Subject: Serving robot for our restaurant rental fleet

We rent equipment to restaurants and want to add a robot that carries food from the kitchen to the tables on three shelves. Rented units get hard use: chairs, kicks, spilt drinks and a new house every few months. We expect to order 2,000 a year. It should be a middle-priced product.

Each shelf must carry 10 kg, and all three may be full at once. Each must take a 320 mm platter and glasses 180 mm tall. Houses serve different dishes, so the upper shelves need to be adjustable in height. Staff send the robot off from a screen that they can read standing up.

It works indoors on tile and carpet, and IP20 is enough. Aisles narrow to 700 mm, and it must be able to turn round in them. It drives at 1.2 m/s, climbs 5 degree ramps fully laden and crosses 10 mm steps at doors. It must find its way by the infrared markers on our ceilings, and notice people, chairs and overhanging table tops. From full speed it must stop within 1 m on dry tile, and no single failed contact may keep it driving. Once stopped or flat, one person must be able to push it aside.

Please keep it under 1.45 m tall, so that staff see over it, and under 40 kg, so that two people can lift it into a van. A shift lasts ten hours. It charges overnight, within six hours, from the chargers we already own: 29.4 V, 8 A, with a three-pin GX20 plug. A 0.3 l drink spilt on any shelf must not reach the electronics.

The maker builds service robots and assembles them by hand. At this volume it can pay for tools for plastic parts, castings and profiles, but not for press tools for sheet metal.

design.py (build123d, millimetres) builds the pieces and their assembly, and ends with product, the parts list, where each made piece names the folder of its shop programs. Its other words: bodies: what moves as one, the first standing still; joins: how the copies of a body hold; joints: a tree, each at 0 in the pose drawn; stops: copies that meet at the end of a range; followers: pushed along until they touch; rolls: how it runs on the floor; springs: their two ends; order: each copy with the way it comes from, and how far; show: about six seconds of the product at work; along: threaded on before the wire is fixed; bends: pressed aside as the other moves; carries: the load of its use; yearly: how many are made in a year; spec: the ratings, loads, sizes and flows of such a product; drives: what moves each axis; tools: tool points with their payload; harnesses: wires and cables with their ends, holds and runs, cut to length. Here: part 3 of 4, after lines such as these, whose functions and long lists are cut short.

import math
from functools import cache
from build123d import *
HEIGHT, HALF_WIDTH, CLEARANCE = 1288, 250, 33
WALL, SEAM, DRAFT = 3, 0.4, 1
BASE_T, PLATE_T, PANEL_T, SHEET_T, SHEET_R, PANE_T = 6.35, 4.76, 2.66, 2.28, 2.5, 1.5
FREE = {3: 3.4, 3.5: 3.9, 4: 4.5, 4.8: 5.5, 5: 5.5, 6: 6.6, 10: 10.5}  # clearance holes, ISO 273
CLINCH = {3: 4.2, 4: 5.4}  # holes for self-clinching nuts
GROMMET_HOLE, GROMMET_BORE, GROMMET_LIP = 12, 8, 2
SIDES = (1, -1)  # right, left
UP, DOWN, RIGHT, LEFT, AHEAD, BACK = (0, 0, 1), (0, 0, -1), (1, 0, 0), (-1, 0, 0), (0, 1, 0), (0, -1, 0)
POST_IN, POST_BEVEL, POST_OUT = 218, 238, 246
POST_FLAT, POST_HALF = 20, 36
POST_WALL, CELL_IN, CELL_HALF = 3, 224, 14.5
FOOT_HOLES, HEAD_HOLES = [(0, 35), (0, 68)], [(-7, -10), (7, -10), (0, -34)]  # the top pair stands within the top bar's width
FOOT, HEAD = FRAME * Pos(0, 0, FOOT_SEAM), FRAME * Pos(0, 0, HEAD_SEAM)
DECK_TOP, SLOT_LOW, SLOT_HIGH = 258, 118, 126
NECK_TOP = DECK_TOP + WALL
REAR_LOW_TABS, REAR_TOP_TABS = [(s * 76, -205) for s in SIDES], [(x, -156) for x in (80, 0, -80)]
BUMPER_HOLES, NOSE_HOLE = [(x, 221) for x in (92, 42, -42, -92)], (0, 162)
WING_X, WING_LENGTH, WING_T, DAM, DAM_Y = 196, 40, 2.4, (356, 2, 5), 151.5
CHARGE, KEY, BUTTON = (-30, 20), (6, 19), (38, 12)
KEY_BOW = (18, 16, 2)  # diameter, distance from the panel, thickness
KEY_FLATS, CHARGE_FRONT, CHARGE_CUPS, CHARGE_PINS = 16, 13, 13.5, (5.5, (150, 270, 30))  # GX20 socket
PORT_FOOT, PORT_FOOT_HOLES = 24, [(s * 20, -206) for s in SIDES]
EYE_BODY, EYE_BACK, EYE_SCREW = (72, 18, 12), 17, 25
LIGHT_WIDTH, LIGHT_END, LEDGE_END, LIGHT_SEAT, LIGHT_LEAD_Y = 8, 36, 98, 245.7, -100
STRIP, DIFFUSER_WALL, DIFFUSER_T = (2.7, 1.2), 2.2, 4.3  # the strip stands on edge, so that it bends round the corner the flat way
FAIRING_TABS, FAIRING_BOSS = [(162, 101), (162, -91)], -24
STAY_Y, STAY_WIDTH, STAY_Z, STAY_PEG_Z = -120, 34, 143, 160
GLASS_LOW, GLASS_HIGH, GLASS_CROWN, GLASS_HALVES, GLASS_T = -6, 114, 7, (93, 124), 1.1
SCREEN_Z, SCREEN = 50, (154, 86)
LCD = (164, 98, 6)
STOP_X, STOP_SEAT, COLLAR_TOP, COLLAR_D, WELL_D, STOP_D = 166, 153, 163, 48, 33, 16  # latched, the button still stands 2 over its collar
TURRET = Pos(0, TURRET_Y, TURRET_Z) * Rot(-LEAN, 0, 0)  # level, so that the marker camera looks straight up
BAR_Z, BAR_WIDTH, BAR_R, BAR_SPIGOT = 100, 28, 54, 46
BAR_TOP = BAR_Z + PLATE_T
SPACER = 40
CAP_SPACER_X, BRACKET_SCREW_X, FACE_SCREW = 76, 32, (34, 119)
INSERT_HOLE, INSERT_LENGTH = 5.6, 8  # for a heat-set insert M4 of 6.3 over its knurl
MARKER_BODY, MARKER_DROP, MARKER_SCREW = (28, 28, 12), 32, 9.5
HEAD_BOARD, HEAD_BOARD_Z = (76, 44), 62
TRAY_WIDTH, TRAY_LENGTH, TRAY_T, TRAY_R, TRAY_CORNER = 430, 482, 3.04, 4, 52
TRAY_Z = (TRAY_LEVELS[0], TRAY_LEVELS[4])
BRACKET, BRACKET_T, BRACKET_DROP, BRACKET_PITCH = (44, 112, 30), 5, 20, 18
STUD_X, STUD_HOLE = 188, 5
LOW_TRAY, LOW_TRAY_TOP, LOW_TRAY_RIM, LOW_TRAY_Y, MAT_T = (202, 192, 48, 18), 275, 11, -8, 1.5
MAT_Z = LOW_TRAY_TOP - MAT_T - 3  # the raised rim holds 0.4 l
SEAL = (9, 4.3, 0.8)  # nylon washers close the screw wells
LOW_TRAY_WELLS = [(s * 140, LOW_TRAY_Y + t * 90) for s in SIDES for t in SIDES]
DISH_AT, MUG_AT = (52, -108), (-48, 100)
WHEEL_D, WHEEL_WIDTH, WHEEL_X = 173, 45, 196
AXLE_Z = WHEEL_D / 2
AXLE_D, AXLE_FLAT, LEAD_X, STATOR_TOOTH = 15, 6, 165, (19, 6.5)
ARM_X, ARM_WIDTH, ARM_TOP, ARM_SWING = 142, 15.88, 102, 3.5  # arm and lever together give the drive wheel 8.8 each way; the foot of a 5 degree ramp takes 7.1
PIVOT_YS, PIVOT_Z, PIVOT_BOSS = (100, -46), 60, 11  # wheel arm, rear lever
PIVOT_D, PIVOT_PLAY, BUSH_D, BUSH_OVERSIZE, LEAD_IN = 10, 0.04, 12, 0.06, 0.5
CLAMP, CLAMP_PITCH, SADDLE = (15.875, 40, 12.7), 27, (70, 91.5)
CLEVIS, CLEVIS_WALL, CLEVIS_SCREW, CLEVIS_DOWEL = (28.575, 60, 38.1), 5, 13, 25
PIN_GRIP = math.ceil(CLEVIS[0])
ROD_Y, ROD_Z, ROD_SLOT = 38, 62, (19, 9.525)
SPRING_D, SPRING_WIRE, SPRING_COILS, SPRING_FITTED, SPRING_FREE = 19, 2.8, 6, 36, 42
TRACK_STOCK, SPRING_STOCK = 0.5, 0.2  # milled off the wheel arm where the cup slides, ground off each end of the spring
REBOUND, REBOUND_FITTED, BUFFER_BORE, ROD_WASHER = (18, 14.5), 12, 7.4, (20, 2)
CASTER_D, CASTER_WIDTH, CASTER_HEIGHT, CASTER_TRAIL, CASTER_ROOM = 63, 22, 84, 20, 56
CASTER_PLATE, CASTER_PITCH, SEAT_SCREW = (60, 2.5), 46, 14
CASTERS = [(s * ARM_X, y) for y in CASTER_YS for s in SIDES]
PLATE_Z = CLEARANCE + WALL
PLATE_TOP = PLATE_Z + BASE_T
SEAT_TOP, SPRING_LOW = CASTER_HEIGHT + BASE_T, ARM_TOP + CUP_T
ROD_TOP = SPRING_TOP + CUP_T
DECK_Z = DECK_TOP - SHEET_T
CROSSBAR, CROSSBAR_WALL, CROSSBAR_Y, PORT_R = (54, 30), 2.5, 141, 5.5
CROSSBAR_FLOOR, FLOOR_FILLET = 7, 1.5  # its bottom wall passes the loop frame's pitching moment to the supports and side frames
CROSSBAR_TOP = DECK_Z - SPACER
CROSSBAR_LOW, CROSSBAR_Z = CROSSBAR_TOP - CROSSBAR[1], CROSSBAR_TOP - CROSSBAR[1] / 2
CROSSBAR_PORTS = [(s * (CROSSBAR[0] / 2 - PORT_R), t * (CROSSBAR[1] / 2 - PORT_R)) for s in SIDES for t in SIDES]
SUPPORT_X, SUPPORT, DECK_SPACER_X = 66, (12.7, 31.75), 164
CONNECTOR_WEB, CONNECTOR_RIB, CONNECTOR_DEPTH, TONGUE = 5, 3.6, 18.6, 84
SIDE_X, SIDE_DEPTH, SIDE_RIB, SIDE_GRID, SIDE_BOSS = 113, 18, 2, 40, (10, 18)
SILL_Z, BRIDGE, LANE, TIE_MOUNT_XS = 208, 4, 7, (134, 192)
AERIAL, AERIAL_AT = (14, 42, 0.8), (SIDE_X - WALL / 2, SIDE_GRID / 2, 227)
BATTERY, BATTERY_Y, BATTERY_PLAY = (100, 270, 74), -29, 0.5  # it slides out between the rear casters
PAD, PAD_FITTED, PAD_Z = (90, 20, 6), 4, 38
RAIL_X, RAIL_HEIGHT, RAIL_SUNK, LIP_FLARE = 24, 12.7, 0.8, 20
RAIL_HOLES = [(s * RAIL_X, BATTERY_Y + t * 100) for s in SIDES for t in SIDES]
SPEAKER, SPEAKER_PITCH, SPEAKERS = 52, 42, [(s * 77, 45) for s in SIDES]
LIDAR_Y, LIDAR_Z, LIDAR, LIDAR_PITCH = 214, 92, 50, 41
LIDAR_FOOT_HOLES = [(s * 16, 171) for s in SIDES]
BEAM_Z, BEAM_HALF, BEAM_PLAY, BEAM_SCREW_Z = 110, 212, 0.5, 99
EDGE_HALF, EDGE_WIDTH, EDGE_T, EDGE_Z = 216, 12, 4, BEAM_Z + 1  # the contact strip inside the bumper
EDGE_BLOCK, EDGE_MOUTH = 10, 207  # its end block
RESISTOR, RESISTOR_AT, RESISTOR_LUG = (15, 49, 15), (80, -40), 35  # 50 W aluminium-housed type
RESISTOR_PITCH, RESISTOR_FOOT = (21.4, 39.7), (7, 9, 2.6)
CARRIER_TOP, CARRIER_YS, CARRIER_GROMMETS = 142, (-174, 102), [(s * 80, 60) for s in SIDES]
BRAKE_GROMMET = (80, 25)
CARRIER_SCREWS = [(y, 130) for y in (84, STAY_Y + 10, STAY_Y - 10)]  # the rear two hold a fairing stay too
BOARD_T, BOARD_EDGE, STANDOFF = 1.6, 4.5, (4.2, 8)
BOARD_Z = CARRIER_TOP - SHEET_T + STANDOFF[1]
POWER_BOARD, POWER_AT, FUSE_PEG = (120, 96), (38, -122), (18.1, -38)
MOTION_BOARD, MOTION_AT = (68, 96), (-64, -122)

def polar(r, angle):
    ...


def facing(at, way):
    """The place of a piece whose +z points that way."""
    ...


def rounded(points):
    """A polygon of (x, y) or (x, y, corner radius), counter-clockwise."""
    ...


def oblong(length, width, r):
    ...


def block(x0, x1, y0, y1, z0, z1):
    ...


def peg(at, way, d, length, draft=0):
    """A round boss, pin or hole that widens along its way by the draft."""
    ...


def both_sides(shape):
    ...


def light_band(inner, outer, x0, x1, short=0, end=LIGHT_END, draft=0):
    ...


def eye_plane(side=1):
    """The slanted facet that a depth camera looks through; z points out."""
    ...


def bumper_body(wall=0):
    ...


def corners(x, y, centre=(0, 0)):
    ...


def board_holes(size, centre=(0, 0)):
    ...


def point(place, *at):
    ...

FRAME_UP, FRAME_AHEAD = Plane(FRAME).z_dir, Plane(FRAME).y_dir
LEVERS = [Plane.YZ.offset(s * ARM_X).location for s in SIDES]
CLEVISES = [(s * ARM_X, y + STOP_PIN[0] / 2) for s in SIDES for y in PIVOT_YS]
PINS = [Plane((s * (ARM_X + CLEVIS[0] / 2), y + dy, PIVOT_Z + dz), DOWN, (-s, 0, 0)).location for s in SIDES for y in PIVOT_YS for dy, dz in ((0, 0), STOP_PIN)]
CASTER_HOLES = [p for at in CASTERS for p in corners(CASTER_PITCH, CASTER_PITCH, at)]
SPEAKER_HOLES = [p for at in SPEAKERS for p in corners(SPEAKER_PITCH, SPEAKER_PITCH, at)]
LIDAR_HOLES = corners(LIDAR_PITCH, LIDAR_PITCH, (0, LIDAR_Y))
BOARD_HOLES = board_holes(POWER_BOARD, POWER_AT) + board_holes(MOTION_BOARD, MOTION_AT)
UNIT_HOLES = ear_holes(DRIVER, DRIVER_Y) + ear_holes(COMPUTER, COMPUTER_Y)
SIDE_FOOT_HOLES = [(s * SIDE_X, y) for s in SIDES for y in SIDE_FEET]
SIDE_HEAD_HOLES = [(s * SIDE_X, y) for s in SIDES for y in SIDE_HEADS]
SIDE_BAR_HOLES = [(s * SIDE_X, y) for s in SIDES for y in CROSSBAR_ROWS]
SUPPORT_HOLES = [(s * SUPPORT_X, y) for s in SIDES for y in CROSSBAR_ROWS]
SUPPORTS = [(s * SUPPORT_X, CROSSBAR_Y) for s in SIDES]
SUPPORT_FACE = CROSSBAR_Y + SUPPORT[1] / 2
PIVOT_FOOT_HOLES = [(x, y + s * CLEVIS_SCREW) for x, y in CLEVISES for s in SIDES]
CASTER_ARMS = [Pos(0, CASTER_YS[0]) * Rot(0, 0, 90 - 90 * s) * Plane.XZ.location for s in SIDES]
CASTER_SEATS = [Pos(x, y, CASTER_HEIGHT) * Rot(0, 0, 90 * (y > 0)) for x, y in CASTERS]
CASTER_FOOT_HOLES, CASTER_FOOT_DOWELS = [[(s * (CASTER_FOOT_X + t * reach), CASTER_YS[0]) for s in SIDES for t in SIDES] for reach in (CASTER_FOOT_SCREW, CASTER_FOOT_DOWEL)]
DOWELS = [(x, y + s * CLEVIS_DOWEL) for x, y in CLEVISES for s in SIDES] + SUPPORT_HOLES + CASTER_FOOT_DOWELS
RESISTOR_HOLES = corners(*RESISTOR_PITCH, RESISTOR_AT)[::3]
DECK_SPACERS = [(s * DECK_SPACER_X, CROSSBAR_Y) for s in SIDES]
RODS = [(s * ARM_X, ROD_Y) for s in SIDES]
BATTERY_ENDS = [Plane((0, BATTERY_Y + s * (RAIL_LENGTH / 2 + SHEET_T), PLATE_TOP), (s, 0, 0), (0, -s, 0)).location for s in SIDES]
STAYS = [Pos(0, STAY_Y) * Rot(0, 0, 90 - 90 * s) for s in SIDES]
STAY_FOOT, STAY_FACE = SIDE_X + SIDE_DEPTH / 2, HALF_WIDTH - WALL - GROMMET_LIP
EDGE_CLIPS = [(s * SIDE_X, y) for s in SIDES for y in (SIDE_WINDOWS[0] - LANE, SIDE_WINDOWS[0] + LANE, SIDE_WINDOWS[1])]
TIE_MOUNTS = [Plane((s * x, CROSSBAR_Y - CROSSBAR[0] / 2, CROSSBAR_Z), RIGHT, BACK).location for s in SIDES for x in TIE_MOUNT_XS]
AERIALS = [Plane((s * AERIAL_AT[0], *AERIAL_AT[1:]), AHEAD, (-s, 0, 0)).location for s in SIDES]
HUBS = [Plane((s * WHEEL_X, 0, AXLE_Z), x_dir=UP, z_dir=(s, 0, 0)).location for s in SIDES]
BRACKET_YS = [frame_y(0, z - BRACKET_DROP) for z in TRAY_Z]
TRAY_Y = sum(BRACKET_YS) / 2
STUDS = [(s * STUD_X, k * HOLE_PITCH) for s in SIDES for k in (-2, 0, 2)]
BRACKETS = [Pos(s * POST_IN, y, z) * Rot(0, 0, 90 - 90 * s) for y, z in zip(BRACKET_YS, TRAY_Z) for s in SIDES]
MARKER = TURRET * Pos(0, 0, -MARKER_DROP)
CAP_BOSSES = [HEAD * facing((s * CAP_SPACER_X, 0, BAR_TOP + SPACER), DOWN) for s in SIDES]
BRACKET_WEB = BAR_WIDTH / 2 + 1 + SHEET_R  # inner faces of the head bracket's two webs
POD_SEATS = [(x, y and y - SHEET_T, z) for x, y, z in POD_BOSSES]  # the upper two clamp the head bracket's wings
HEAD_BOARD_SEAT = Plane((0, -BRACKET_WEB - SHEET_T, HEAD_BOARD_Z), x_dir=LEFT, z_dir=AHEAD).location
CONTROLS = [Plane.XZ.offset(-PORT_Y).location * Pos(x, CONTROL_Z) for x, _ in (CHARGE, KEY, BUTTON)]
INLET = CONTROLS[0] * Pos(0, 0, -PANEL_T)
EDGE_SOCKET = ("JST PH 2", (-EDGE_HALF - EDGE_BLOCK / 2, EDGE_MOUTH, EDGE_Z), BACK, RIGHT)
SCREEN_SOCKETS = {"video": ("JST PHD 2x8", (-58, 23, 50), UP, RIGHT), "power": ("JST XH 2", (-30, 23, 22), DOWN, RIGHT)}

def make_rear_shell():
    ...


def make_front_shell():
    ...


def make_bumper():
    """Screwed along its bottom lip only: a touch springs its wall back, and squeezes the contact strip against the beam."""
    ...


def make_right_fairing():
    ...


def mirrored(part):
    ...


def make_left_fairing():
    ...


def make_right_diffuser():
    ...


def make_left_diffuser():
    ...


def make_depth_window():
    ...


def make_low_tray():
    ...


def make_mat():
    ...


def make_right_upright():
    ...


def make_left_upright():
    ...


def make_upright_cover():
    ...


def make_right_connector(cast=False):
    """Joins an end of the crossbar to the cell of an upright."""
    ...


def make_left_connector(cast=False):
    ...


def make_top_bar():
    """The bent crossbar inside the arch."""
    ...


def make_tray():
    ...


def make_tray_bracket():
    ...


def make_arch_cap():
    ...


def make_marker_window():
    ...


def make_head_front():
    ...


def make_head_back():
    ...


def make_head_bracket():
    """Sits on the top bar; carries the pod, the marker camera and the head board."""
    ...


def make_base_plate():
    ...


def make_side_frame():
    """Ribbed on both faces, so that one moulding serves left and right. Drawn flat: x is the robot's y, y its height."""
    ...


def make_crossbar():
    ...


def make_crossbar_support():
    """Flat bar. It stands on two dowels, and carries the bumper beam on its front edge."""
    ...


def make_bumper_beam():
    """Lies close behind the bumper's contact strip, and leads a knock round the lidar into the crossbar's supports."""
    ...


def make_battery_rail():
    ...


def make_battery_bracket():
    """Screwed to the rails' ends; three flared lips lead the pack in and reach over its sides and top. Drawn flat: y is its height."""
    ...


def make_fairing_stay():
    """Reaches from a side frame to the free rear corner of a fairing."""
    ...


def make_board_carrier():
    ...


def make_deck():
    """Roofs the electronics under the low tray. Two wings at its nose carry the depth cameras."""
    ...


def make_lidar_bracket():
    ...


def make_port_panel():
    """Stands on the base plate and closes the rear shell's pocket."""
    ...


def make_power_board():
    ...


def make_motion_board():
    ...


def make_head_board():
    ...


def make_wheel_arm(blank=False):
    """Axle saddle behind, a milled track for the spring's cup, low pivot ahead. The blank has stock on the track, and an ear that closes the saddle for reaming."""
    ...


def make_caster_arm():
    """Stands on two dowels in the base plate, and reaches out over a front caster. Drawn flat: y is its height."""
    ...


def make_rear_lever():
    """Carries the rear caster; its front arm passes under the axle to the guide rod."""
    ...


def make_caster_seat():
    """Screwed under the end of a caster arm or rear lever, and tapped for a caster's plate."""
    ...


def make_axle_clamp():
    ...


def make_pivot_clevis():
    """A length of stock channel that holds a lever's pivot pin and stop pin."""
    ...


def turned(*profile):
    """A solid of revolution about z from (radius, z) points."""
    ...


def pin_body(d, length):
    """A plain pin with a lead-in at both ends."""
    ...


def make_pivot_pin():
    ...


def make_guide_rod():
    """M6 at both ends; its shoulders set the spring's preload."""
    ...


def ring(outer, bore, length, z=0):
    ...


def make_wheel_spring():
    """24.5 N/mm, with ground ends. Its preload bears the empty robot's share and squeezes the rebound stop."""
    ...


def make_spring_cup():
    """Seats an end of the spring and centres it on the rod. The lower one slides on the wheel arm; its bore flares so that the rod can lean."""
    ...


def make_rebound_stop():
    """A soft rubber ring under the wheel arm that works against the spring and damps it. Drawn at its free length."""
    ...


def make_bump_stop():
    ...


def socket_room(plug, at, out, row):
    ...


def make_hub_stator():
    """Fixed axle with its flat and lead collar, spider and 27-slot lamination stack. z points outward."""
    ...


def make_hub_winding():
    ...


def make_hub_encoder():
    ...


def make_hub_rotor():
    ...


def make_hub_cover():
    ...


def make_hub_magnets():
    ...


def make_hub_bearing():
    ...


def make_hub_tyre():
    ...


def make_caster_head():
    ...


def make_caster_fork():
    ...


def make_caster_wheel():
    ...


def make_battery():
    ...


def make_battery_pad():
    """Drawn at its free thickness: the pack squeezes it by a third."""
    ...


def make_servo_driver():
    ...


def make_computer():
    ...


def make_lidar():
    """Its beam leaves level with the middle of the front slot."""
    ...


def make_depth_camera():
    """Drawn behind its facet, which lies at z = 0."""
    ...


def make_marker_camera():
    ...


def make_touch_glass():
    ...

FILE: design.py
def make_display():
    back = POST_HALF - GLASS_T
    with BuildPart() as display:
        for depth, size, thickness in ((POST_HALF, SCREEN, GLASS_T), (back, LCD[:2], LCD[2])):
            with BuildSketch(Plane.XZ.offset(-depth)):
                with Locations((0, SCREEN_Z)):
                    Rectangle(*size)
            extrude(amount=thickness)
        add(block(-72, -18, 18, back - LCD[2], 22, 50))  # its controller
        add([socket_room(*socket) for socket in SCREEN_SOCKETS.values()], mode=Mode.SUBTRACT)
    return display.part


def make_right_light_strip():
    return light_band(DIFFUSER_WALL, DIFFUSER_WALL + STRIP[1], LIGHT_SEAT, LIGHT_SEAT + STRIP[0], 3)


def make_left_light_strip():
    return mirrored(make_right_light_strip())


def make_stop_switch():
    return turned((0, -24), (7.5, -24), (7.5, -10), (STOP_D / 2, -10), (STOP_D / 2, 0), (10, 0), (10, 4), (5.1, 4), (5.1, -6), (0, -6))


def make_stop_button():
    return turned((0, -2), (5, -2), (5, 8), (14, 8), (14, 13), (12, 15), (6, 16), (0, 16))


def charge_pins():
    return [polar(CHARGE_PINS[0], angle) + Vector(0, 0, -CHARGE_CUPS) for angle in CHARGE_PINS[1]]


def make_charge_socket():
    # GX20: its flange lies behind the panel, on z = 0. Shell, insert and pins are drawn as one
    r = CHARGE[1] / 2
    with BuildPart() as socket:
        add(turned((0, -8.5), (r, -8.5), (r, -2.5), (12, -2.5), (12, 0), (r, 0), (r, CHARGE_FRONT), (8.5, CHARGE_FRONT), (8.5, 1), (0, 1)))
        add([peg(at, UP, 2.5, CHARGE_CUPS + 8) for at in charge_pins()])
    return socket.part


def make_charge_cap():
    with BuildPart() as cap:
        with BuildSketch(Plane.XY.offset(CHARGE_FRONT)):
            Circle(12)
            for angle in (80, 215, 285):  # tether and grip tabs
                SlotCenterPoint(polar(10, angle), polar(16, angle), 7)
        extrude(amount=2)
        add(ring(24, CHARGE[1] - 0.5, 6, CHARGE_FRONT - 6))
    return cap.part


def make_key_switch():
    """With its key, which stays in while the robot is on."""
    r, (bow, reach, thick) = KEY[1] / 2, KEY_BOW
    with BuildPart() as switch:
        add(turned((0, -26), (7.5, -26), (7.5, -14), (r, -14), (r, 0), (11, 0), (11, 2), (9, 4), (6.5, 4), (6.5, 3), (6, 3), (6, 4), (0, 4)))
        add(both_sides(block(KEY_FLATS / 2, r, -r, r, -14, 0)), mode=Mode.SUBTRACT)
        with BuildSketch(Plane.YZ):
            Rectangle(bow / 2, reach, align=(Align.CENTER, Align.MIN))
            with Locations((0, reach)):
                Circle(bow / 2)
                Circle(bow / 6, mode=Mode.SUBTRACT)
        extrude(amount=thick / 2, both=True)
    return switch.part


def make_power_button():
    r = BUTTON[1] / 2
    return turned((0, -18), (5, -18), (5, -12), (r, -12), (r, 0), (7, 0), (7, 1), (6, 1.5), (4.5, 1.5), (4.5, 1.8), (0, 1.8))


def make_speaker():
    """Fires down through the base plate."""
    with BuildPart() as speaker:
        with BuildSketch():
            RectangleRounded(SPEAKER, SPEAKER, 5)
            Circle(22, mode=Mode.SUBTRACT)
            with Locations(*corners(SPEAKER_PITCH, SPEAKER_PITCH)):
                Circle(FREE[3] / 2, mode=Mode.SUBTRACT)
        extrude(amount=2)
        add(turned((22, 2), (24, 2), (17, 18), (20, 18), (20, 32), (0, 32), (0, 10), (7, 12)))
    return speaker.part


def make_brake_resistor():
    """Wirewound, in a ribbed housing with two feet; the base plate is its heat sink."""
    width, length, height = RESISTOR
    with BuildPart() as resistor:
        Box(*RESISTOR, align=(Align.CENTER, Align.CENTER, Align.MIN))
        with BuildSketch(Plane.XY.offset(height)):
            with GridLocations(width / 5, 0, 4, 1):
                Rectangle(width / 10, length)
        extrude(amount=-1.5, mode=Mode.SUBTRACT)
        with BuildSketch():
            with Locations(*corners(*RESISTOR_PITCH)[::3]):
                Rectangle(*RESISTOR_FOOT[:2])
                Circle(FREE[3] / 2, mode=Mode.SUBTRACT)
        extrude(amount=RESISTOR_FOOT[2])
        add(peg((0, -RESISTOR_LUG, height / 2), AHEAD, 2.5, 2 * RESISTOR_LUG))
    return resistor.part


def make_contact_strip():
    """A ribbon switch stuck along the inside of the bumper's rim, with its socket in the left end block."""
    low, high = EDGE_Z - EDGE_WIDTH / 2, EDGE_Z + EDGE_WIDTH / 2
    with BuildPart() as strip:
        add(block(-EDGE_HALF, EDGE_HALF, EDGE_MOUTH, 300, low, high))
        add(bumper_body(WALL + EDGE_T), mode=Mode.SUBTRACT)
        add(block(-EDGE_HALF - EDGE_BLOCK, -EDGE_HALF, EDGE_MOUTH, 300, low, high))
        add(bumper_body(WALL), mode=Mode.INTERSECT)
        add(socket_room(*EDGE_SOCKET), mode=Mode.SUBTRACT)
    return strip.part


def make_aerial():
    with BuildPart() as aerial:
        extrude(oblong(*AERIAL[:2], 1), amount=AERIAL[2])
    return aerial.part


def make_grommet():
    # Drawn with its 2 mm groove stretched over the sheet
    with BuildPart() as grommet:
        add(ring(GROMMET_HOLE + 4, GROMMET_BORE, SHEET_T + 2 * GROMMET_LIP, -SHEET_T - GROMMET_LIP))
        add(ring(GROMMET_HOLE + 4, GROMMET_HOLE, SHEET_T, -SHEET_T), mode=Mode.SUBTRACT)
    return grommet.part


def make_edge_guard():
    with BuildPart() as guard:
        add(block(-80, 80, -1, 4, -SHEET_T - 1, 1))
        add(block(-80, 80, 0, 4, -SHEET_T, 0), mode=Mode.SUBTRACT)
    return guard.part


def tie_bridge():
    """The cable lies on it along x; the tie passes under it."""
    return block(-3.5, 3.5, -2.5, 2.5, 0, BRIDGE).cut(block(-2, 2, -3, 3, 0, BRIDGE - 1.2))


def make_edge_clip():
    with BuildPart() as clip:
        add([block(-3.5, 3.5, -5, 5, -6, 1.2), tie_bridge()])
        add(block(-WALL / 2, WALL / 2, -5, 5, -6, 0), mode=Mode.SUBTRACT)
    return clip.part


def make_tie_mount():
    with BuildPart() as mount:
        extrude(oblong(13, 13, 1.5), amount=1.2)
        add(tie_bridge())
    return mount.part


def make_dish():
    with BuildPart() as dish:
        revolve(Plane.XZ * rounded([(0, 0), (88, 0, 20), (112, 20), (108, 22), (86, 5, 16), (0, 5)]), Axis.Z)
    return dish.part


def make_mug():
    with BuildPart() as mug:
        revolve(Plane.XZ * rounded([(0, 0), (33, 0, 8), (44, 92), (0, 92)]), Axis.Z)
        with Locations(Pos(-53, 0, 60) * Rot(90, 0, 0)):
            Torus(17, 4.5)
        revolve(Plane.XZ * rounded([(0, 6), (29, 6, 6), (40, 92), (0, 92)]), Axis.Z, mode=Mode.SUBTRACT)
    return mug.part


# ---------------------------------------------------------------- standard parts
def hexagon(flats, length, z=0):
    with BuildPart() as prism:
        with BuildSketch(Plane.XY.offset(z)):
            RegularPolygon(flats / 2, 6, major_radius=False)
        extrude(amount=length)
    return prism.part


def make_screw(standard, d, length):
    r, button = d / 2, min(0.95 * d, 5.25)
    head = {"ISO4762": [(r, 0), (0.83 * d, 0), (0.83 * d, 0.9 * d), (0.75 * d, d)],
            "ISO7380": [(r, 0), (button, 0), (button, 0.08 * d), (0.9 * button, 0.22 * d), (0.42 * d, 0.55 * d)],
            "ISO10642": [(r, -0.62 * d), (1.12 * d, 0)],
            "TAPPING": [(r, 0), (0.95 * d, 0), (0.95 * d, 0.48 * d), (0.63 * d, 0.83 * d)]}[standard]
    tip, top = (0.1 * d, 0.8 * d) if standard == "TAPPING" else (0.38 * d, 0.12 * d), head[-1][1]
    with BuildPart() as screw:
        add(turned((0, -length), (tip[0], -length), (r, tip[1] - length), *head, (0, top)))
        add(hexagon(0.63 * d, 0.4 * d, top - 0.4 * d), mode=Mode.SUBTRACT)
    return screw.part


def make_lock_nut(d):
    flats, body, height = {4: (7, 3.2, 5), 6: (10, 5.2, 7)}[d]
    with BuildPart() as nut:
        add([hexagon(flats, body), peg((0, 0, 0), UP, 0.9 * flats, height)])
        Hole(d / 2)
    return nut.part


def make_panel_nut(d, flats, height):
    with BuildPart() as nut:
        add(hexagon(flats, height))
        Hole(d / 2)
    return nut.part


def make_pivot_bush():
    """Sold oversize for an H7 bore."""
    r = (BUSH_D + BUSH_OVERSIZE) / 2
    return turned((PIVOT_D / 2, -6), (r - 0.4, -6), (r, -5.2), (r, 0), (9, 0), (9, 1), (PIVOT_D / 2, 1))


def make_spring_seat():
    return ring(22, FREE[6], 2)  # ISO 7094


def make_cap_insert():
    # Drawn as melted in, without the 6.3 knurl that the boss has flowed round
    return ring(INSERT_HOLE, 4, INSERT_LENGTH, -INSERT_LENGTH)


def make_cap_spacer():
    """Male-female hexagon pillar M4; the stud points down."""
    with BuildPart() as spacer:
        add([hexagon(7, SPACER), peg((0, 0, 0), DOWN, 4, 8)])
        add(peg((0, 0, SPACER), DOWN, 4, 10), mode=Mode.SUBTRACT)
    return spacer.part


def make_deck_spacer():
    with BuildPart() as spacer:
        add(hexagon(7, SPACER))
        add([peg((0, 0, 0), UP, 4, 10), peg((0, 0, SPACER), DOWN, 4, 10)], mode=Mode.SUBTRACT)
    return spacer.part


@cache
def make_fastener(name):
    standard, size = name.split()
    d, *length = map(float, size.lstrip("M").split("x"))
    if standard == "ISO10511":
        return make_lock_nut(d)
    if standard == "CLINCH":
        body, height = {3: (6.3, 1.5), 4: (7.9, 2)}[d]
        return turned((d / 2, -0.9), (CLINCH[d] / 2, -0.9), (CLINCH[d] / 2, 0), (body / 2, 0), (body / 2, height), (d / 2, height))
    if standard == "STUD":
        return turned((0, 0), (d / 2, 0), (d / 2, *length), (0, *length))
    if standard == "STANDOFF":
        return ring(STANDOFF[0], d, *length)
    if standard == "ISO2338":
        return pin_body(d, *length)
    if standard == "ISO7089":
        return ring(ROD_WASHER[0], FREE[d], ROD_WASHER[1])
    if standard == "NYLON":
        return ring(*SEAL)
    if standard == "DIN6799":
        return ring(2 * d, d, 1).cut(block(0, d, -0.4 * d, 0.4 * d, 0, 1))
    return make_screw(standard, d, *length)


def on(holes, z, way=UP):
    return [facing((x, y, z), way) for x, y in holes]


# Each use of a standard part: its name and its places. A screw's head, and the way it comes from, is its +z.
# The machine screws come with a thread-locking patch, which their names leave out
FASTENERS = {
    "Dowel": ("ISO2338 4x10", on(DOWELS, PLATE_Z)),
    "Caster screw": ("ISO7380 M6x10", on(CASTER_HOLES, CASTER_HEIGHT - CASTER_PLATE[1], DOWN)),
    "Seat screw": ("ISO10642 M6x16", [seat * facing((0, s * SEAT_SCREW, 0), DOWN) for seat in CASTER_SEATS for s in SIDES]),
    "Caster arm screw": ("ISO7380 M6x20", on(CASTER_FOOT_HOLES, PLATE_Z, DOWN)),
    "Resistor screw": ("ISO7380 M3x8", on(RESISTOR_HOLES, PLATE_TOP + RESISTOR_FOOT[2])),
    "Rail screw": ("ISO10642 M4x20", on(RAIL_HOLES, PLATE_TOP + RAIL_HEIGHT - RAIL_SUNK)),
    "Battery screw": ("ISO7380 M5x12", [end * facing((s * RAIL_X, RAIL_HEIGHT / 2, 0), DOWN) for end in BATTERY_ENDS for s in SIDES]),
    "Speaker screw": ("ISO7380 M3x6", on(SPEAKER_HOLES, PLATE_TOP + 2)),
    "Lidar nut": ("CLINCH M3", on(LIDAR_HOLES, LIDAR_Z - SHEET_T, DOWN)),
    "Lidar screw": ("ISO7380 M3x8", on(LIDAR_HOLES, LIDAR_Z + WALL)),
    "Lidar bracket screw": ("ISO7380 M4x8", on(LIDAR_FOOT_HOLES, PLATE_TOP + SHEET_T)),
    "Port panel screw": ("ISO7380 M4x8", on(PORT_FOOT_HOLES, PLATE_TOP + PANEL_T)),

    "Frame foot screw": ("TAPPING 4.8x19", on(SIDE_FOOT_HOLES, PLATE_Z, DOWN)),
    "Frame bar screw": ("TAPPING 4.8x19", on(SIDE_BAR_HOLES, CROSSBAR_LOW + CROSSBAR_FLOOR)),
    "Frame deck screw": ("TAPPING 4.8x16", on(SIDE_HEAD_HOLES, DECK_TOP)),
    "Support foot screw": ("ISO7380 M6x20", on(SUPPORTS, PLATE_Z, DOWN)),
    "Support top screw": ("ISO7380 M6x20", on(SUPPORT_HOLES, CROSSBAR_LOW + CROSSBAR_FLOOR)),
    "Beam screw": ("ISO7380 M6x16", [facing((s * SUPPORT_X, SUPPORT_FACE + SHEET_T, BEAM_SCREW_Z), AHEAD) for s in SIDES]),
    "Clevis screw": ("ISO10642 M6x12", on(PIVOT_FOOT_HOLES, PLATE_TOP + CLEVIS_WALL)),
    "Clamp screw": ("ISO4762 M6x25", on([(s * ARM_X, t * CLAMP_PITCH / 2) for s in SIDES for t in SIDES], AXLE_Z + AXLE_FLAT + CLAMP[2])),
    "Pivot clip": ("DIN6799 8", [pin * Pos(0, 0, PIN_GRIP + 0.05) for pin in PINS]),
    "Rod washer": ("ISO7089 M10", on(RODS, ROD_Z + REBOUND_FITTED)),
    "Spring nut": ("ISO10511 M6", on(RODS, ROD_TOP + 2)),
    "Board standoff": ("STANDOFF M3x8", on(BOARD_HOLES, CARRIER_TOP - SHEET_T)),
    "Board screw": ("ISO7380 M3x6", on(BOARD_HOLES, BOARD_Z + BOARD_T)),
    "Unit nut": ("CLINCH M3", on(UNIT_HOLES, CARRIER_TOP - SHEET_T, DOWN)),
    "Unit screw": ("ISO7380 M3x8", on(UNIT_HOLES, CARRIER_TOP + WALL)),
    "Carrier nut": ("CLINCH M4", [facing((s * (SIDE_X - SIDE_DEPTH / 2 - SHEET_T), *at), (-s, 0, 0)) for s in SIDES for at in CARRIER_SCREWS]),
    "Carrier screw": ("ISO7380 M4x22", [facing((s * STAY_FOOT, *CARRIER_SCREWS[0]), (s, 0, 0)) for s in SIDES]),
    "Stay screw": ("ISO7380 M4x25", [facing((s * (STAY_FOOT + SHEET_T), *at), (s, 0, 0)) for s in SIDES for at in CARRIER_SCREWS[1:]]),
    "Spacer screw": ("ISO7380 M4x8", on(DECK_SPACERS, CROSSBAR_TOP - CROSSBAR_WALL, DOWN)),
    "Deck nut": ("CLINCH M4", on([NOSE_HOLE] + REAR_TOP_TABS + LOW_TRAY_WELLS, DECK_Z, DOWN)),
    "Connector screw": ("ISO7380 M6x20", [facing((s * (CELL_IN + CONNECTOR_WEB), CROSSBAR_Y + y, CROSSBAR_Z + z), (s, 0, 0)) for s in SIDES for y, z in CROSSBAR_PORTS]),
    "Upright foot screw": ("ISO10642 M6x20", [FOOT * facing((s * POST_IN, *at), (-s, 0, 0)) for s in SIDES for at in FOOT_HOLES]),
    "Upright top screw": ("ISO10642 M4x12", [HEAD * facing((s * POST_IN, *at), (-s, 0, 0)) for s in SIDES for at in HEAD_HOLES]),
    "Head bracket screw": ("ISO7380 M4x8", [HEAD * Pos(s * BRACKET_SCREW_X, 0, BAR_TOP + SHEET_T) for s in SIDES]),
    "Head standoff": ("STANDOFF M3x8", [HEAD * HEAD_BOARD_SEAT * Pos(*at) for at in board_holes(HEAD_BOARD)]),
    "Head board screw": ("ISO7380 M3x6", [HEAD * HEAD_BOARD_SEAT * Pos(*at, STANDOFF[1] + BOARD_T) for at in board_holes(HEAD_BOARD)]),
    "Marker nut": ("CLINCH M3", [HEAD * MARKER * facing((s * MARKER_SCREW, s * MARKER_SCREW, -SHEET_T), DOWN) for s in SIDES]),
    "Marker screw": ("ISO7380 M3x16", [HEAD * MARKER * Pos(s * MARKER_SCREW, s * MARKER_SCREW, MARKER_BODY[2]) for s in SIDES]),
    "Cap screw": ("ISO7380 M4x12", [HEAD * facing((s * CAP_SPACER_X, 0, BAR_Z), DOWN) for s in SIDES]),
    "Face screw": ("TAPPING 3.5x13", [HEAD * facing((s * FACE_SCREW[0], BRACKET_WEB, FACE_SCREW[1]), BACK) for s in SIDES]),
    "Pod screw": ("TAPPING 3.5x13", [HEAD * facing((x, y - WALL, z), BACK) for x, y, z in POD_SEATS[:2]]),
    "Apron screw": ("TAPPING 3.5x16", [HEAD * facing((x, y - WALL, z), BACK) for x, y, z in POD_SEATS[2:]]),
    "Depth camera screw": ("ISO7380 M3x6", [eye_plane(s).location * facing((t * EYE_SCREW, 0, -EYE_BACK - SHEET_T), DOWN) for s in SIDES for t in SIDES]),
    "Fairing top screw": ("TAPPING 3.5x13", [FOOT * facing((s * CELL_IN, 0, FAIRING_BOSS), (-s, 0, 0)) for s in SIDES]),
    "Fairing foot screw": ("ISO7380 M4x8", on([(s * x, y) for s in SIDES for x, y in FAIRING_TABS], CLEARANCE, DOWN)),
    "Bumper screw": ("ISO7380 M4x8", on(BUMPER_HOLES, CLEARANCE, DOWN)),
    "Front shell screw": ("ISO7380 M4x16", on(DECK_SPACERS, NECK_TOP + WING_T)),
    "Nose screw": ("ISO7380 M4x8", on([NOSE_HOLE], NECK_TOP)),
    "Rear shell screw": ("ISO7380 M4x8", on(REAR_TOP_TABS, NECK_TOP) + on(REAR_LOW_TABS, CLEARANCE, DOWN)),
    "Sealing washer": ("NYLON M4", on(LOW_TRAY_WELLS, NECK_TOP)),
    "Low tray screw": ("ISO7380 M4x12", on(LOW_TRAY_WELLS, NECK_TOP + SEAL[2])),
    "Bracket screw": ("ISO10642 M5x12", [place * facing((-BRACKET_T, s * BRACKET_PITCH / 2, -BRACKET_DROP), LEFT) for place in BRACKETS for s in SIDES]),
    "Tray stud": ("STUD M4x15", [facing((x, TRAY_Y + y, z + TRAY_T), DOWN) for z in TRAY_Z for x, y in STUDS]),
    "Tray nut": ("ISO10511 M4", [facing((s * STUD_X, y, z - BRACKET_T), DOWN) for middle, z in zip(BRACKET_YS, TRAY_Z) for s in SIDES for y in (TRAY_Y, middle)]),
}


def fitted(use):
    name, places = FASTENERS[use]
    return at_each(places, make_fastener(name))


def at_each(places, piece):
    return [place * piece for place in places]


if __name__ == "__main__":
    swivels = [Pos(x, y, CASTER_HEIGHT) for x, y in CASTERS]
    eyes = [eye_plane(s).location for s in SIDES]
    stop = HEAD * Pos(STOP_X, 0, STOP_SEAT)
    behind_panel = Pos(0, 0, -PANEL_T - 3)
    grommets = on(CARRIER_GROMMETS, CARRIER_TOP) + [stay * facing((STAY_FACE, 0, STAY_PEG_Z), RIGHT) for stay in STAYS] + on([BRAKE_GROMMET], CARRIER_TOP)
    assembly = Compound(children=[
        Pos(0, 0, PLATE_Z) * make_base_plate(),  # Base plate-1
        *at_each(CASTER_ARMS, make_caster_arm()),  # Caster arm
        *at_each(CASTER_SEATS, make_caster_seat()),  # Caster seat
        *at_each(swivels, make_caster_head()),  # Caster head
        *at_each(swivels, make_caster_fork()),  # Caster fork
        *at_each([Pos(x, y - CASTER_TRAIL, CASTER_D / 2) for x, y in CASTERS], make_caster_wheel()),  # Caster wheel
        *at_each(LEVERS, make_wheel_arm()),  # Wheel arm
        *at_each(LEVERS, make_rear_lever()),  # Rear lever
        *at_each([Pos(s * ARM_X, 0, AXLE_Z + AXLE_FLAT + CLAMP[2] / 2) for s in SIDES], make_axle_clamp()),  # Axle clamp
        *at_each(on(CLEVISES, PLATE_TOP), make_pivot_clevis()),  # Pivot clevis
        *at_each(PINS, make_pivot_pin()),  # Pivot pin
        *at_each([facing((s * ARM_X + t * ARM_WIDTH / 2, y, PIVOT_Z), (t, 0, 0)) for s in SIDES for y in PIVOT_YS for t in SIDES], make_pivot_bush()),  # Pivot bush
        *at_each([pin * Pos(0, 0, (CLEVIS[0] - ARM_WIDTH + 1) / 2) for pin in PINS[1::2]], make_bump_stop()),  # Bump stop
        *at_each(on(RODS, ROD_Z), make_guide_rod()),  # Guide rod
        *at_each(on(RODS, ROD_Z), make_rebound_stop()),  # Rebound stop
        *at_each(on(RODS, ARM_TOP) + on(RODS, ROD_TOP, DOWN), make_spring_cup()),  # Spring cup
        *at_each(on(RODS, SPRING_LOW - SPRING_STOCK), make_wheel_spring()),  # Wheel spring
        *at_each(on(RODS, ROD_TOP), make_spring_seat()),  # Spring seat
        *at_each(HUBS, make_hub_stator()),  # Hub stator
        *at_each(HUBS, make_hub_winding()),  # Hub winding
        *at_each(HUBS, make_hub_encoder()),  # Hub encoder
        *at_each(HUBS, make_hub_rotor()),  # Hub rotor
        *at_each(HUBS, make_hub_cover()),  # Hub cover
        *at_each(HUBS, make_hub_magnets()),  # Hub magnets
        *at_each(HUBS, make_hub_tyre()),  # Hub tyre
        *at_each([hub * Pos(0, 0, z) for hub in HUBS for z in (-21, 9)], make_hub_bearing()),  # Hub bearing
        *at_each([Plane.YZ.offset(s * SIDE_X).location for s in SIDES], make_side_frame()),  # Side frame
        *at_each(on(SUPPORTS, PLATE_TOP), make_crossbar_support()),  # Crossbar support
        make_bumper_beam(),  # Bumper beam-1
        Pos(0, CROSSBAR_Y, CROSSBAR_Z) * make_crossbar(),  # Crossbar-1
        FOOT * make_right_connector(),  # Right connector-1
        FOOT * make_left_connector(),  # Left connector-1
        *at_each([Pos(s * RAIL_X, BATTERY_Y, PLATE_TOP) * Rot(0, 0, 90 - 90 * s) for s in SIDES], make_battery_rail()),  # Battery rail
        *at_each(BATTERY_ENDS, make_battery_bracket()),  # Battery bracket
        *at_each([end * Pos(0, PAD_Z, SHEET_T) for end in BATTERY_ENDS], make_battery_pad()),  # Battery pad
        Pos(0, BATTERY_Y, PLATE_TOP + RAIL_HEIGHT) * make_battery(),  # Battery-1
        *at_each(on(SPEAKERS, PLATE_TOP), make_speaker()),  # Speaker
        Pos(*RESISTOR_AT, PLATE_TOP) * make_brake_resistor(),  # Brake resistor-1
        make_lidar_bracket(),  # Lidar bracket-1
        make_lidar(),  # Lidar-1
        make_port_panel(),  # Port panel-1
        INLET * make_charge_socket(),  # Charge socket-1
        INLET * make_charge_cap(),  # Charge cap-1
        CONTROLS[0] * make_panel_nut(CHARGE[1], 23, 2),  # Charge socket nut-1
        CONTROLS[1] * make_key_switch(),  # Key switch-1
        CONTROLS[1] * behind_panel * make_panel_nut(KEY[1], 22, 3),  # Key switch nut-1
        CONTROLS[2] * make_power_button(),  # Power button-1
        CONTROLS[2] * behind_panel * make_panel_nut(BUTTON[1], 14, 3),  # Power button nut-1
        make_board_carrier(),  # Board carrier-1
        Pos(0, CARRIER_YS[0], CARRIER_TOP) * make_edge_guard(),  # Edge guard-1
        *at_each(grommets, make_grommet()),  # Grommet
        *at_each(STAYS, make_fairing_stay()),  # Fairing stay
        Pos(*POWER_AT, BOARD_Z) * make_power_board(),  # Power board-1
        Pos(*MOTION_AT, BOARD_Z) * make_motion_board(),  # Motion board-1
        *at_each(on(EDGE_CLIPS, SILL_Z), make_edge_clip()),  # Edge clip
        *at_each(TIE_MOUNTS, make_tie_mount()),  # Tie mount
        *at_each(AERIALS, make_aerial()),  # Aerial
        make_servo_driver(),  # Servo driver-1
        make_computer(),  # Computer-1
        *at_each(on(DECK_SPACERS, CROSSBAR_TOP), make_deck_spacer()),  # Deck spacer
        make_deck(),  # Deck-1
        *at_each(eyes, make_depth_camera()),  # Depth camera
        *at_each([eye * Pos(0, 0, -WALL - PANE_T) for eye in eyes], make_depth_window()),  # Depth window
        make_rear_shell(),  # Rear shell-1
        make_front_shell(),  # Front shell-1
        make_bumper(),  # Bumper-1
        make_contact_strip(),  # Contact strip-1
        Pos() * make_right_fairing(),  # Right fairing-1
        make_left_fairing(),  # Left fairing-1
        make_right_light_strip(),  # Right light strip-1
        make_left_light_strip(),  # Left light strip-1
        make_right_diffuser(),  # Right diffuser-1
        make_left_diffuser(),  # Left diffuser-1
        make_low_tray(),  # Low tray-1
        Pos(0, LOW_TRAY_Y, MAT_Z) * make_mat(),  # Mat-1
        FOOT * make_right_upright(),  # Right upright-1
        FOOT * make_left_upright(),  # Left upright-1
        *at_each([FOOT, FOOT * Rot(0, 0, 180)], make_upright_cover()),  # Upright cover
        *at_each(BRACKETS, make_tray_bracket()),  # Tray bracket
        *at_each([Pos(0, TRAY_Y, z) for z in TRAY_Z], make_tray()),  # Tray
        HEAD * make_top_bar(),  # Top bar-1
        HEAD * make_head_bracket(),  # Head bracket-1
        HEAD * HEAD_BOARD_SEAT * Pos(0, 0, STANDOFF[1]) * make_head_board(),  # Head board-1
        HEAD * MARKER * make_marker_camera(),  # Marker camera-1
        HEAD * make_arch_cap(),  # Arch cap-1
        HEAD * TURRET * Pos(0, 0, -WALL - PANE_T) * make_marker_window(),  # Marker window-1
        *at_each(CAP_BOSSES, make_cap_insert()),  # Cap insert
        *at_each(CAP_BOSSES, make_cap_spacer()),  # Cap spacer
        stop * make_stop_switch(),  # Stop switch-1
        stop * make_stop_button(),  # Stop button-1
        stop * Pos(0, 0, -WALL - 3) * make_panel_nut(STOP_D, 19, 3),  # Stop switch nut-1
        HEAD * make_head_front(),  # Head front-1
        HEAD * make_head_back(),  # Head back-1
        HEAD * make_touch_glass(),  # Touch glass-1
        HEAD * make_display(),  # Display-1
        Pos(*DISH_AT, TRAY_Z[1] + TRAY_T) * make_dish(),  # Dish-1
        Pos(*MUG_AT, TRAY_Z[1] + TRAY_T) * Rot(0, 0, 25) * make_mug(),  # Mug-1
        *fitted("Dowel"),  # Dowel
        *fitted("Caster screw"),  # Caster screw
        *fitted("Seat screw"),  # Seat screw
        *fitted("Caster arm screw"),  # Caster arm screw
        *fitted("Resistor screw"),  # Resistor screw
        *fitted("Rail screw"),  # Rail screw
        *fitted("Battery screw"),  # Battery screw
        *fitted("Speaker screw"),  # Speaker screw
        *fitted("Lidar nut"),  # Lidar nut
        *fitted("Lidar screw"),  # Lidar screw
        *fitted("Lidar bracket screw"),  # Lidar bracket screw
        *fitted("Port panel screw"),  # Port panel screw
        *fitted("Frame foot screw"),  # Frame foot screw
        *fitted("Frame bar screw"),  # Frame bar screw
        *fitted("Frame deck screw"),  # Frame deck screw
        *fitted("Support foot screw"),  # Support foot screw
        *fitted("Support top screw"),  # Support top screw
        *fitted("Beam screw"),  # Beam screw
        *fitted("Clevis screw"),  # Clevis screw
        *fitted("Clamp screw"),  # Clamp screw
        *fitted("Pivot clip"),  # Pivot clip
        *fitted("Rod washer"),  # Rod washer
        *fitted("Spring nut"),  # Spring nut
        *fitted("Board standoff"),  # Board standoff
        *fitted("Board screw"),  # Board screw
        *fitted("Unit nut"),  # Unit nut
        *fitted("Unit screw"),  # Unit screw
        *fitted("Carrier nut"),  # Carrier nut
        *fitted("Carrier screw"),  # Carrier screw
        *fitted("Stay screw"),  # Stay screw
        *fitted("Spacer screw"),  # Spacer screw
        *fitted("Deck nut"),  # Deck nut
        *fitted("Connector screw"),  # Connector screw
        *fitted("Upright foot screw"),  # Upright foot screw
        *fitted("Upright top screw"),  # Upright top screw
        *fitted("Head bracket screw"),  # Head bracket screw
        *fitted("Head standoff"),  # Head standoff
        *fitted("Head board screw"),  # Head board screw
        *fitted("Marker nut"),  # Marker nut
        *fitted("Marker screw"),  # Marker screw
        *fitted("Cap screw"),  # Cap screw
        *fitted("Face screw"),  # Face screw
        *fitted("Pod screw"),  # Pod screw
        *fitted("Apron screw"),  # Apron screw
        *fitted("Depth camera screw"),  # Depth camera screw
        *fitted("Fairing top screw"),  # Fairing top screw
        *fitted("Fairing foot screw"),  # Fairing foot screw
        *fitted("Bumper screw"),  # Bumper screw
        *fitted("Front shell screw"),  # Front shell screw
        *fitted("Nose screw"),  # Nose screw
        *fitted("Rear shell screw"),  # Rear shell screw
        *fitted("Sealing washer"),  # Sealing washer
        *fitted("Low tray screw"),  # Low tray screw
        *fitted("Bracket screw"),  # Bracket screw
        *fitted("Tray stud"),  # Tray stud
        *fitted("Tray nut"),  # Tray nut
    ])


# ---------------------------------------------------------------- pieces
WHITE, GRAPHITE, BLACK, BLACK_COAT = "#f0f0f2 plastic", "#3a3e47 plastic", "#1e1f22 plastic", "#222326 paint"
SHEET, PROFILE = "aluminium 5052-H32", "aluminium 6063-T6"
MADE = [("ABS", GRAPHITE, ["Rear shell", "Front shell", "Bumper"]),
        ("ABS", WHITE, ["Right fairing", "Left fairing", "Arch cap", "Upright cover"]),
        ("ABS", BLACK, ["Low tray", "Head front", "Head back"]),
        ("PC", "#8fc4ff plastic", ["Right diffuser", "Left diffuser"]),
        ("acrylic", "clear", ["Depth window"]),
        ("acrylic", "#160d10 plastic", ["Marker window"]),  # black, clear to infrared
        ("PA6-GF30", BLACK, ["Side frame"]),
        ("acetal (POM)", BLACK, ["Spring cup"]),
        ("rubber EPDM", "#2c2d31 rubber", ["Mat", "Rebound stop"]),
        ("TPU", "#2c2d31 rubber", ["Bump stop"]),
        (SHEET, "aluminium", ["Base plate", "Board carrier", "Top bar", "Deck"]),
        (SHEET, BLACK_COAT, ["Tray"]),
        ("mild steel S235", BLACK_COAT, ["Port panel", "Bumper beam"]),
        (PROFILE, BLACK_COAT, ["Right upright", "Left upright", "Tray bracket"]),
        (PROFILE, "aluminium", ["Crossbar", "Crossbar support", "Battery rail", "Pivot clevis"]),
        ("aluminium A380", "aluminium", ["Right connector", "Left connector"]),
        ("structural steel S355", "zinc steel", ["Wheel arm", "Rear lever", "Caster arm"]),
        ("mild steel S235", "zinc steel", ["Axle clamp", "Caster seat", "Lidar bracket", "Head bracket", "Battery bracket", "Fairing stay"]),
        ("free-cutting steel 11SMnPb30", "zinc steel", ["Pivot pin", "Guide rod"]),
        ("spring steel", "blackened steel", ["Wheel spring"]),
        ("FR4", "green", ["Power board", "Motion board", "Head board"])]
HUB_MOTOR = "brushless hub servo motor 173 x 45, 24 V 6 A, 6 N m, 4096-count encoder, IP65"
CASTER = "swivel castor 63 x 22, polyurethane, top plate 60 x 60, 50 kg"
TOUCHSCREEN = "7 inch touch display 1024 x 600, LVDS, 5 V 3 W, with cover glass"
STOP = "emergency stop button 16 mm, low 28 mm head, twist release, 2 NC"
CHARGER = "GX20 panel socket, 3 pins, 10 A"
KEY_SWITCH = "key switch 19 mm, 2 positions, 30 V 4 A"
PUSH_BUTTON = "panel push button 12 mm, momentary, 2 A"


def bought(name, material, finish, grams, *threads, **more):
    return {"bought": name, "material": material, "finish": finish, "grams": grams, **({"threads": threads} if threads else {}), **more}


def thread(male, d, pitch, z0, z1, x=0):
    return {"male": male, "d": d, "pitch": pitch, "from": [x, 0, z0], "to": [x, 0, z1]}


def panel_unit(piece, name, material, finish, grams, d, pitch=1, length=-10, nut=3):
    return {piece: bought(name, material, finish, grams[0], thread(True, d, pitch, 0, length)),
            f"{piece} nut": bought(name, material, finish, grams[1], thread(False, d, pitch, 0, nut))}


PIECES = {
    **{name: {"folder": name.lower().replace(" ", "_"), "material": material, "finish": finish} for material, finish, names in MADE for name in names},
    **{use: {"bought": name} for use, (name, _) in FASTENERS.items()},
    **{use: {"bought": FASTENERS[use][0], "finish": "blackened steel"} for use in ("Upright foot screw", "Upright top screw", "Bracket screw", "Tray stud", "Tray nut", "Pod screw", "Apron screw")},
    "Hub stator": bought(HUB_MOTOR, "steel", "steel", 1300),
    "Hub winding": bought(HUB_MOTOR, "copper", "copper", 550),
    "Hub encoder": bought(HUB_MOTOR, "FR4", "green plastic", 16),
    "Hub rotor": bought(HUB_MOTOR, "steel", "aluminium", 980),
    "Hub cover": bought(HUB_MOTOR, "aluminium", "aluminium", 130),
    "Hub magnets": bought(HUB_MOTOR, "neodymium", "nickel", 170),
    "Hub bearing": bought(HUB_MOTOR, "steel", "steel", 32),
    "Hub tyre": bought(HUB_MOTOR, "rubber", "#77787a rubber", 460),
    "Caster head": bought(CASTER, "zinc steel", "zinc steel", 90),
    "Caster fork": bought(CASTER, "zinc steel", "zinc steel", 120),
    "Caster wheel": bought(CASTER, "polyurethane", "dark grey plastic", 75),
    "Pivot bush": bought("flanged plain bush 10 x 12 x 7, flange 18, plastic", "filled pa6 with solid lubricant", "dark grey plastic", 0.55),
    "Spring seat": bought("extra large washer ISO 7094 M6, 22 x 2", "zinc steel", "zinc steel", 5),
    "Battery": bought("lithium-ion battery pack 7S 25.2 V 25.6 Ah, 40 A, with protection board and thermistor", "ABS", "#27406b plastic", 4500),
    "Servo driver": bought("two-channel hub servo driver, CAN, 24 V, 2 x 10 A, 20 A peak, separate logic supply", "aluminium", "black paint", 260),
    "Computer": bought("ARM computer module in a finned case, 12 V 15 W, with Wi-Fi and audio amplifier", "aluminium", "aluminium", 300),
    "Brake resistor": bought("aluminium-housed wirewound resistor, size HS50, 0.47 ohm", "aluminium", "aluminium", 32),
    "Contact strip": bought("self-adhesive safety edge ribbon switch 12 x 4 x 450, closes at 10 N, with 8k2 end resistor and socket", "rubber", "black rubber", 28),
    "Aerial": bought("self-adhesive Wi-Fi aerial 42 x 14, with U.FL lead", "FR4", "black plastic", 1),
    "Lidar": bought("scanning lidar sensor 360 degrees, 12 m, 5 V 1.5 W", "PC", "black plastic", 110),
    "Depth camera": bought("infrared stereo depth camera, USB, 5 V 2 W", "aluminium", "black paint", 40,
                           *[thread(False, 3, 0.5, -EYE_BACK, 6 - EYE_BACK, s * EYE_SCREW) for s in SIDES]),
    "Marker camera": bought("infrared marker camera with illuminator, USB, 5 V 2 W", "aluminium", "black paint", 25),
    "Speaker": bought("voice loudspeaker 52 mm, front mounting, with leads, 4 ohm, 5 W", "zinc steel", "zinc steel", 106),
    "Touch glass": bought(TOUCHSCREEN, "glass", "#08080a plastic", 35),
    "Display": bought(TOUCHSCREEN, "glass", "#8db4f0 plastic", 210),
    "Right light strip": bought("flexible COB LED strip 2.7 mm, blue, 12 V 2 W, right-hand lead", "polyimide", "white plastic", 4),
    "Left light strip": bought("flexible COB LED strip 2.7 mm, blue, 12 V 2 W, left-hand lead", "polyimide", "white plastic", 4),
    **panel_unit("Stop switch", STOP, "PA6", "black plastic", (9, 0.4), STOP_D),
    **panel_unit("Charge socket", CHARGER, "zinc", "nickel", (19.6, 2.4), CHARGE[1], length=CHARGE_FRONT, nut=2),
    **panel_unit("Key switch", KEY_SWITCH, "zinc", "chrome", (32, 2.7), KEY[1]),
    **panel_unit("Power button", PUSH_BUTTON, "brass", "blackened steel", (6, 1.4), BUTTON[1], 0.75),
    "Stop button": bought(STOP, "PA6", "red plastic", 6),
    "Charge cap": bought("push-on rubber dust cap for a 20 mm socket", "rubber", "#e8a814 rubber", 3),
    "Grommet": bought("rubber grommet for a 12 mm hole, 12 x 8, 2 mm panel", "rubber", "black rubber", 0.95),
    "Edge guard": bought("self-adhesive edge guard strip for 2.3 mm sheet", "rubber", "black rubber", 2.4),
    "Battery pad": bought("self-adhesive EPDM foam pad 90 x 20 x 6", "foam", "black rubber", 1.5),
    "Cap insert": bought("knurled brass heat-set insert M4 x 8, 6.3 outside, for a 5.6 hole", "brass", "brass", 0.9, thread(False, 4, 0.7, 0, -INSERT_LENGTH)),
    "Cap spacer": bought("brass hexagon pillar M4 x 40, stud 8", "brass", "brass", 14, thread(True, 4, 0.7, 0, -8), thread(False, 4, 0.7, SPACER, SPACER - 10)),
    "Deck spacer": bought("brass hexagon pillar M4 x 40, both ends tapped", "brass", "brass", 12, thread(False, 4, 0.7, 0, 10), thread(False, 4, 0.7, SPACER, SPACER - 10)),
    "Edge clip": bought("edge clip for cable ties, 3 mm panel", "PA6", "black plastic", 0.6),
    "Tie mount": bought("self-adhesive cable tie mount 13 x 13", "PA6", "black plastic", 0.4),
    "Dish": bought("stoneware dish 224", "ceramic", "black paint", 480, prop=True),
    "Mug": bought("porcelain mug 0.3 l", "ceramic", "white paint", 280, prop=True),
}


def copies(name, numbers):
    return [f"{name}-{n}" for n in (range(1, numbers + 1) if isinstance(numbers, int) else numbers)]


def each(n, *names):
    return [f"{name}-{n}" for name in names]


def pair(n):
    return (2 * n - 1, 2 * n)


def four(n):
    return range(4 * n - 3, 4 * n + 1)


# ---------------------------------------------------------------- motion
HANDS = [(1, 1, "right"), (2, -1, "left")]  # copy number, side, name
CORNERS = list(zip((1, 2, 3, 4), CASTERS, ("front right", "front left", "rear right", "rear left")))
BODIES = {"chassis": ["Base plate-1"], "stop button": ["Stop button-1"]}
JOINTS, LINKAGE = [], ("suspension", "rear suspension")
CARRIERS = ["chassis", "chassis", "right lever", "left lever"]  # of the four casters
for n, s, hand in HANDS:
    arm, rear = pair(n)
    BODIES[f"{hand} arm"] = [*each(n, "Wheel arm", "Axle clamp", "Rod washer", "Hub stator", "Hub winding", "Hub encoder"), *copies("Clamp screw", pair(n)),
                             f"Bump stop-{arm}", *copies("Pivot bush", pair(arm))]
    BODIES[f"{hand} lever"] = [*each(n, "Rear lever", "Guide rod", "Rebound stop", "Wheel spring", "Spring seat", "Spring nut"), f"Spring cup-{n + 2}",
                               f"Bump stop-{rear}", *copies("Pivot bush", pair(rear))]
    BODIES[f"{hand} cup"] = [f"Spring cup-{n}"]
    BODIES[f"{hand} wheel"] = each(n, "Hub rotor", "Hub cover", "Hub magnets", "Hub tyre") + copies("Hub bearing", pair(n))
    JOINTS += [*[{"name": f"{hand} {name}", "type": "hinge", "on": "chassis", "moves": f"{hand} {link}", "at": [s * ARM_X, y, PIVOT_Z], "axis": RIGHT, "range": [-ARM_SWING, ARM_SWING]}
                 for name, link, y in zip(LINKAGE, ("arm", "lever"), PIVOT_YS)],
               {"name": f"{hand} spring", "type": "slide", "on": f"{hand} lever", "moves": f"{hand} cup", "at": [s * ARM_X, ROD_Y, ARM_TOP], "axis": UP,
                "range": [SPRING_FITTED - SPRING_FREE, SPRING_FREE - SPRING_FITTED]},
               {"name": f"{hand} drive", "type": "hinge", "on": f"{hand} arm", "moves": f"{hand} wheel", "at": [s * WHEEL_X, 0, AXLE_Z], "axis": LEFT}]
for (n, (x, y), corner), carrier in zip(CORNERS, CARRIERS):
    BODIES[carrier] += each(n, "Caster seat", "Caster head") + copies("Seat screw", pair(n)) + copies("Caster screw", four(n))
    BODIES[f"{corner} fork"], BODIES[f"{corner} roller"] = [f"Caster fork-{n}"], [f"Caster wheel-{n}"]
    JOINTS += [{"name": f"{corner} swivel", "type": "hinge", "on": carrier, "moves": f"{corner} fork", "at": [x, y, CASTER_HEIGHT], "axis": UP},
               {"name": f"{corner} caster", "type": "hinge", "on": f"{corner} fork", "moves": f"{corner} roller", "at": [x, y - CASTER_TRAIL, CASTER_D / 2], "axis": LEFT}]
# The stop button latches and is twisted free; key and power button are drawn without their moving parts
JOINTS.append({"name": "stop", "type": "slide", "on": "chassis", "moves": "stop button", "at": point(HEAD, STOP_X, 0, STOP_SEAT), "axis": -FRAME_UP, "range": [0, 4],
               "holds_by": ["Stop switch-1", "Stop button-1"]})

CLINCHED = {"Board carrier": ("Board standoff", "Unit nut", "Carrier nut"), "Head bracket": ("Head standoff", "Marker nut"), "Lidar bracket": ("Lidar nut",), "Deck": ("Deck nut",)}
JOINS = [["Touch glass-1", "Head front-1", "glue"], ["Marker window-1", "Arch cap-1", "glue"], ["Mat-1", "Low tray-1", "rests"],
         ["Dish-1", "Tray-2", "rests"], ["Mug-1", "Tray-2", "rests"], ["Edge guard-1", "Board carrier-1", "glue"], ["Charge cap-1", "Charge socket-1", "press"],
         ["Contact strip-1", "Bumper-1", "glue"], ["Grommet-5", "Board carrier-1", "snap"],
         *[[copy, "Base plate-1", "press"] for copy in copies("Dowel", len(DOWELS))],
         # Nuts, standoffs and studs clinch: the sheet flows into their undercut and knurl, and the cap's knurled inserts are melted in
         *[[copy, "Arch cap-1", "press"] for copy in copies("Cap insert", 2)],
         *[[copy, f"{sheet}-1", "press"] for sheet, uses in CLINCHED.items() for use in uses for copy in copies(use, len(FASTENERS[use][1]))],
         *[[copy, f"Tray-{k // len(STUDS) + 1}", "press"] for k, copy in enumerate(copies("Tray stud", 2 * len(STUDS)))]]

for n, s, hand in HANDS:
    side = hand.title()
    JOINS += [[f"{side} light strip-1", f"{side} diffuser-1", "glue"], [f"{side} diffuser-1", f"{side} fairing-1", "glue"],
              [f"Upright cover-{n}", f"{side} upright-1", "snap"], [f"Depth window-{n}", "Front shell-1", "glue"], [f"Battery pad-{n}", f"Battery bracket-{n}", "glue"],
              [f"Grommet-{n}", "Board carrier-1", "snap"], [f"Grommet-{n + 2}", f"Fairing stay-{n}", "snap"], [f"{side} fairing-1", f"Grommet-{n + 2}", "press"],
              [f"Rebound stop-{n}", f"Guide rod-{n}", "press"],
              *[[clip, f"Side frame-{n}", "clamp"] for clip in copies("Edge clip", range(3 * n - 2, 3 * n + 1))],
              [f"Aerial-{n}", f"Side frame-{n}", "glue"], *[[mount, "Crossbar-1", "glue"] for mount in copies("Tie mount", pair(n))],
              *[[bush, link, "press"] for k, link in zip(pair(n), each(n, "Wheel arm", "Rear lever")) for bush in (f"Bump stop-{k}", *copies("Pivot bush", pair(k)))]]


# ---------------------------------------------------------------- order of assembly
def put(what, way=None, travel=60):
    return {"put": [what] if isinstance(what, str) else what, **({"from": tuple(way), "travel": travel} if way else {})}


def fasten(use, numbers=None, travel=32, sense=1):
    """One step for the fasteners of a use that come from the same way."""
    ways = {}
    for n, place in enumerate(FASTENERS[use][1], 1):
        if numbers is None or n in numbers:
            ways.setdefault(tuple(round(sense * v, 6) for v in Plane(place).z_dir), []).append(f"{use}-{n}")
    return [put(names, way, travel) for way, names in ways.items()]


def group(name, steps, way, travel):
    return [{"group": name, "steps": steps}, put(f"@{name}", way, travel)]


def battery_end(n, way):
    return [*group(f"battery end {n}", [put(f"Battery bracket-{n}"), put(f"Battery pad-{n}", Plane(BATTERY_ENDS[n - 1]).z_dir)], way, 70), *fasten("Battery screw", pair(n))]


def link(piece, k):
    """A lever with the bushes of clevis k."""
    right, left = copies("Pivot bush", pair(k))
    return [put(piece), put([right, f"Bump stop-{k}"], RIGHT), put(left, LEFT)]


def caster(n):
    return [put(f"Caster seat-{n}", DOWN), *fasten("Seat screw", pair(n)), put(each(n, "Caster head", "Caster fork", "Caster wheel"), DOWN, 80), *fasten("Caster screw", four(n), 80)]


ORDER = [put("Base plate-1"), *fasten("Dowel"), put(copies("Pivot clevis", 4), UP), *fasten("Clevis screw")]
for n, s, hand in HANDS:
    arm, rear = pair(n)
    ORDER += [*group(f"{hand} lever", [*link(f"Rear lever-{n}", rear), *caster(n + 2), put(f"Guide rod-{n}", UP), put(f"Rebound stop-{n}", UP, 110)], UP, 240),
              *fasten("Rod washer", [n], 90), *group(f"{hand} arm", link(f"Wheel arm-{n}", arm), UP, 240),
              put(copies("Pivot pin", four(n)), (s, 0, 0)), put(copies("Pivot clip", four(n)), UP, 20),
              *group(f"{hand} front caster", [put(f"Caster arm-{n}"), *caster(n)], UP, 120), *fasten("Caster arm screw", pair(n))]
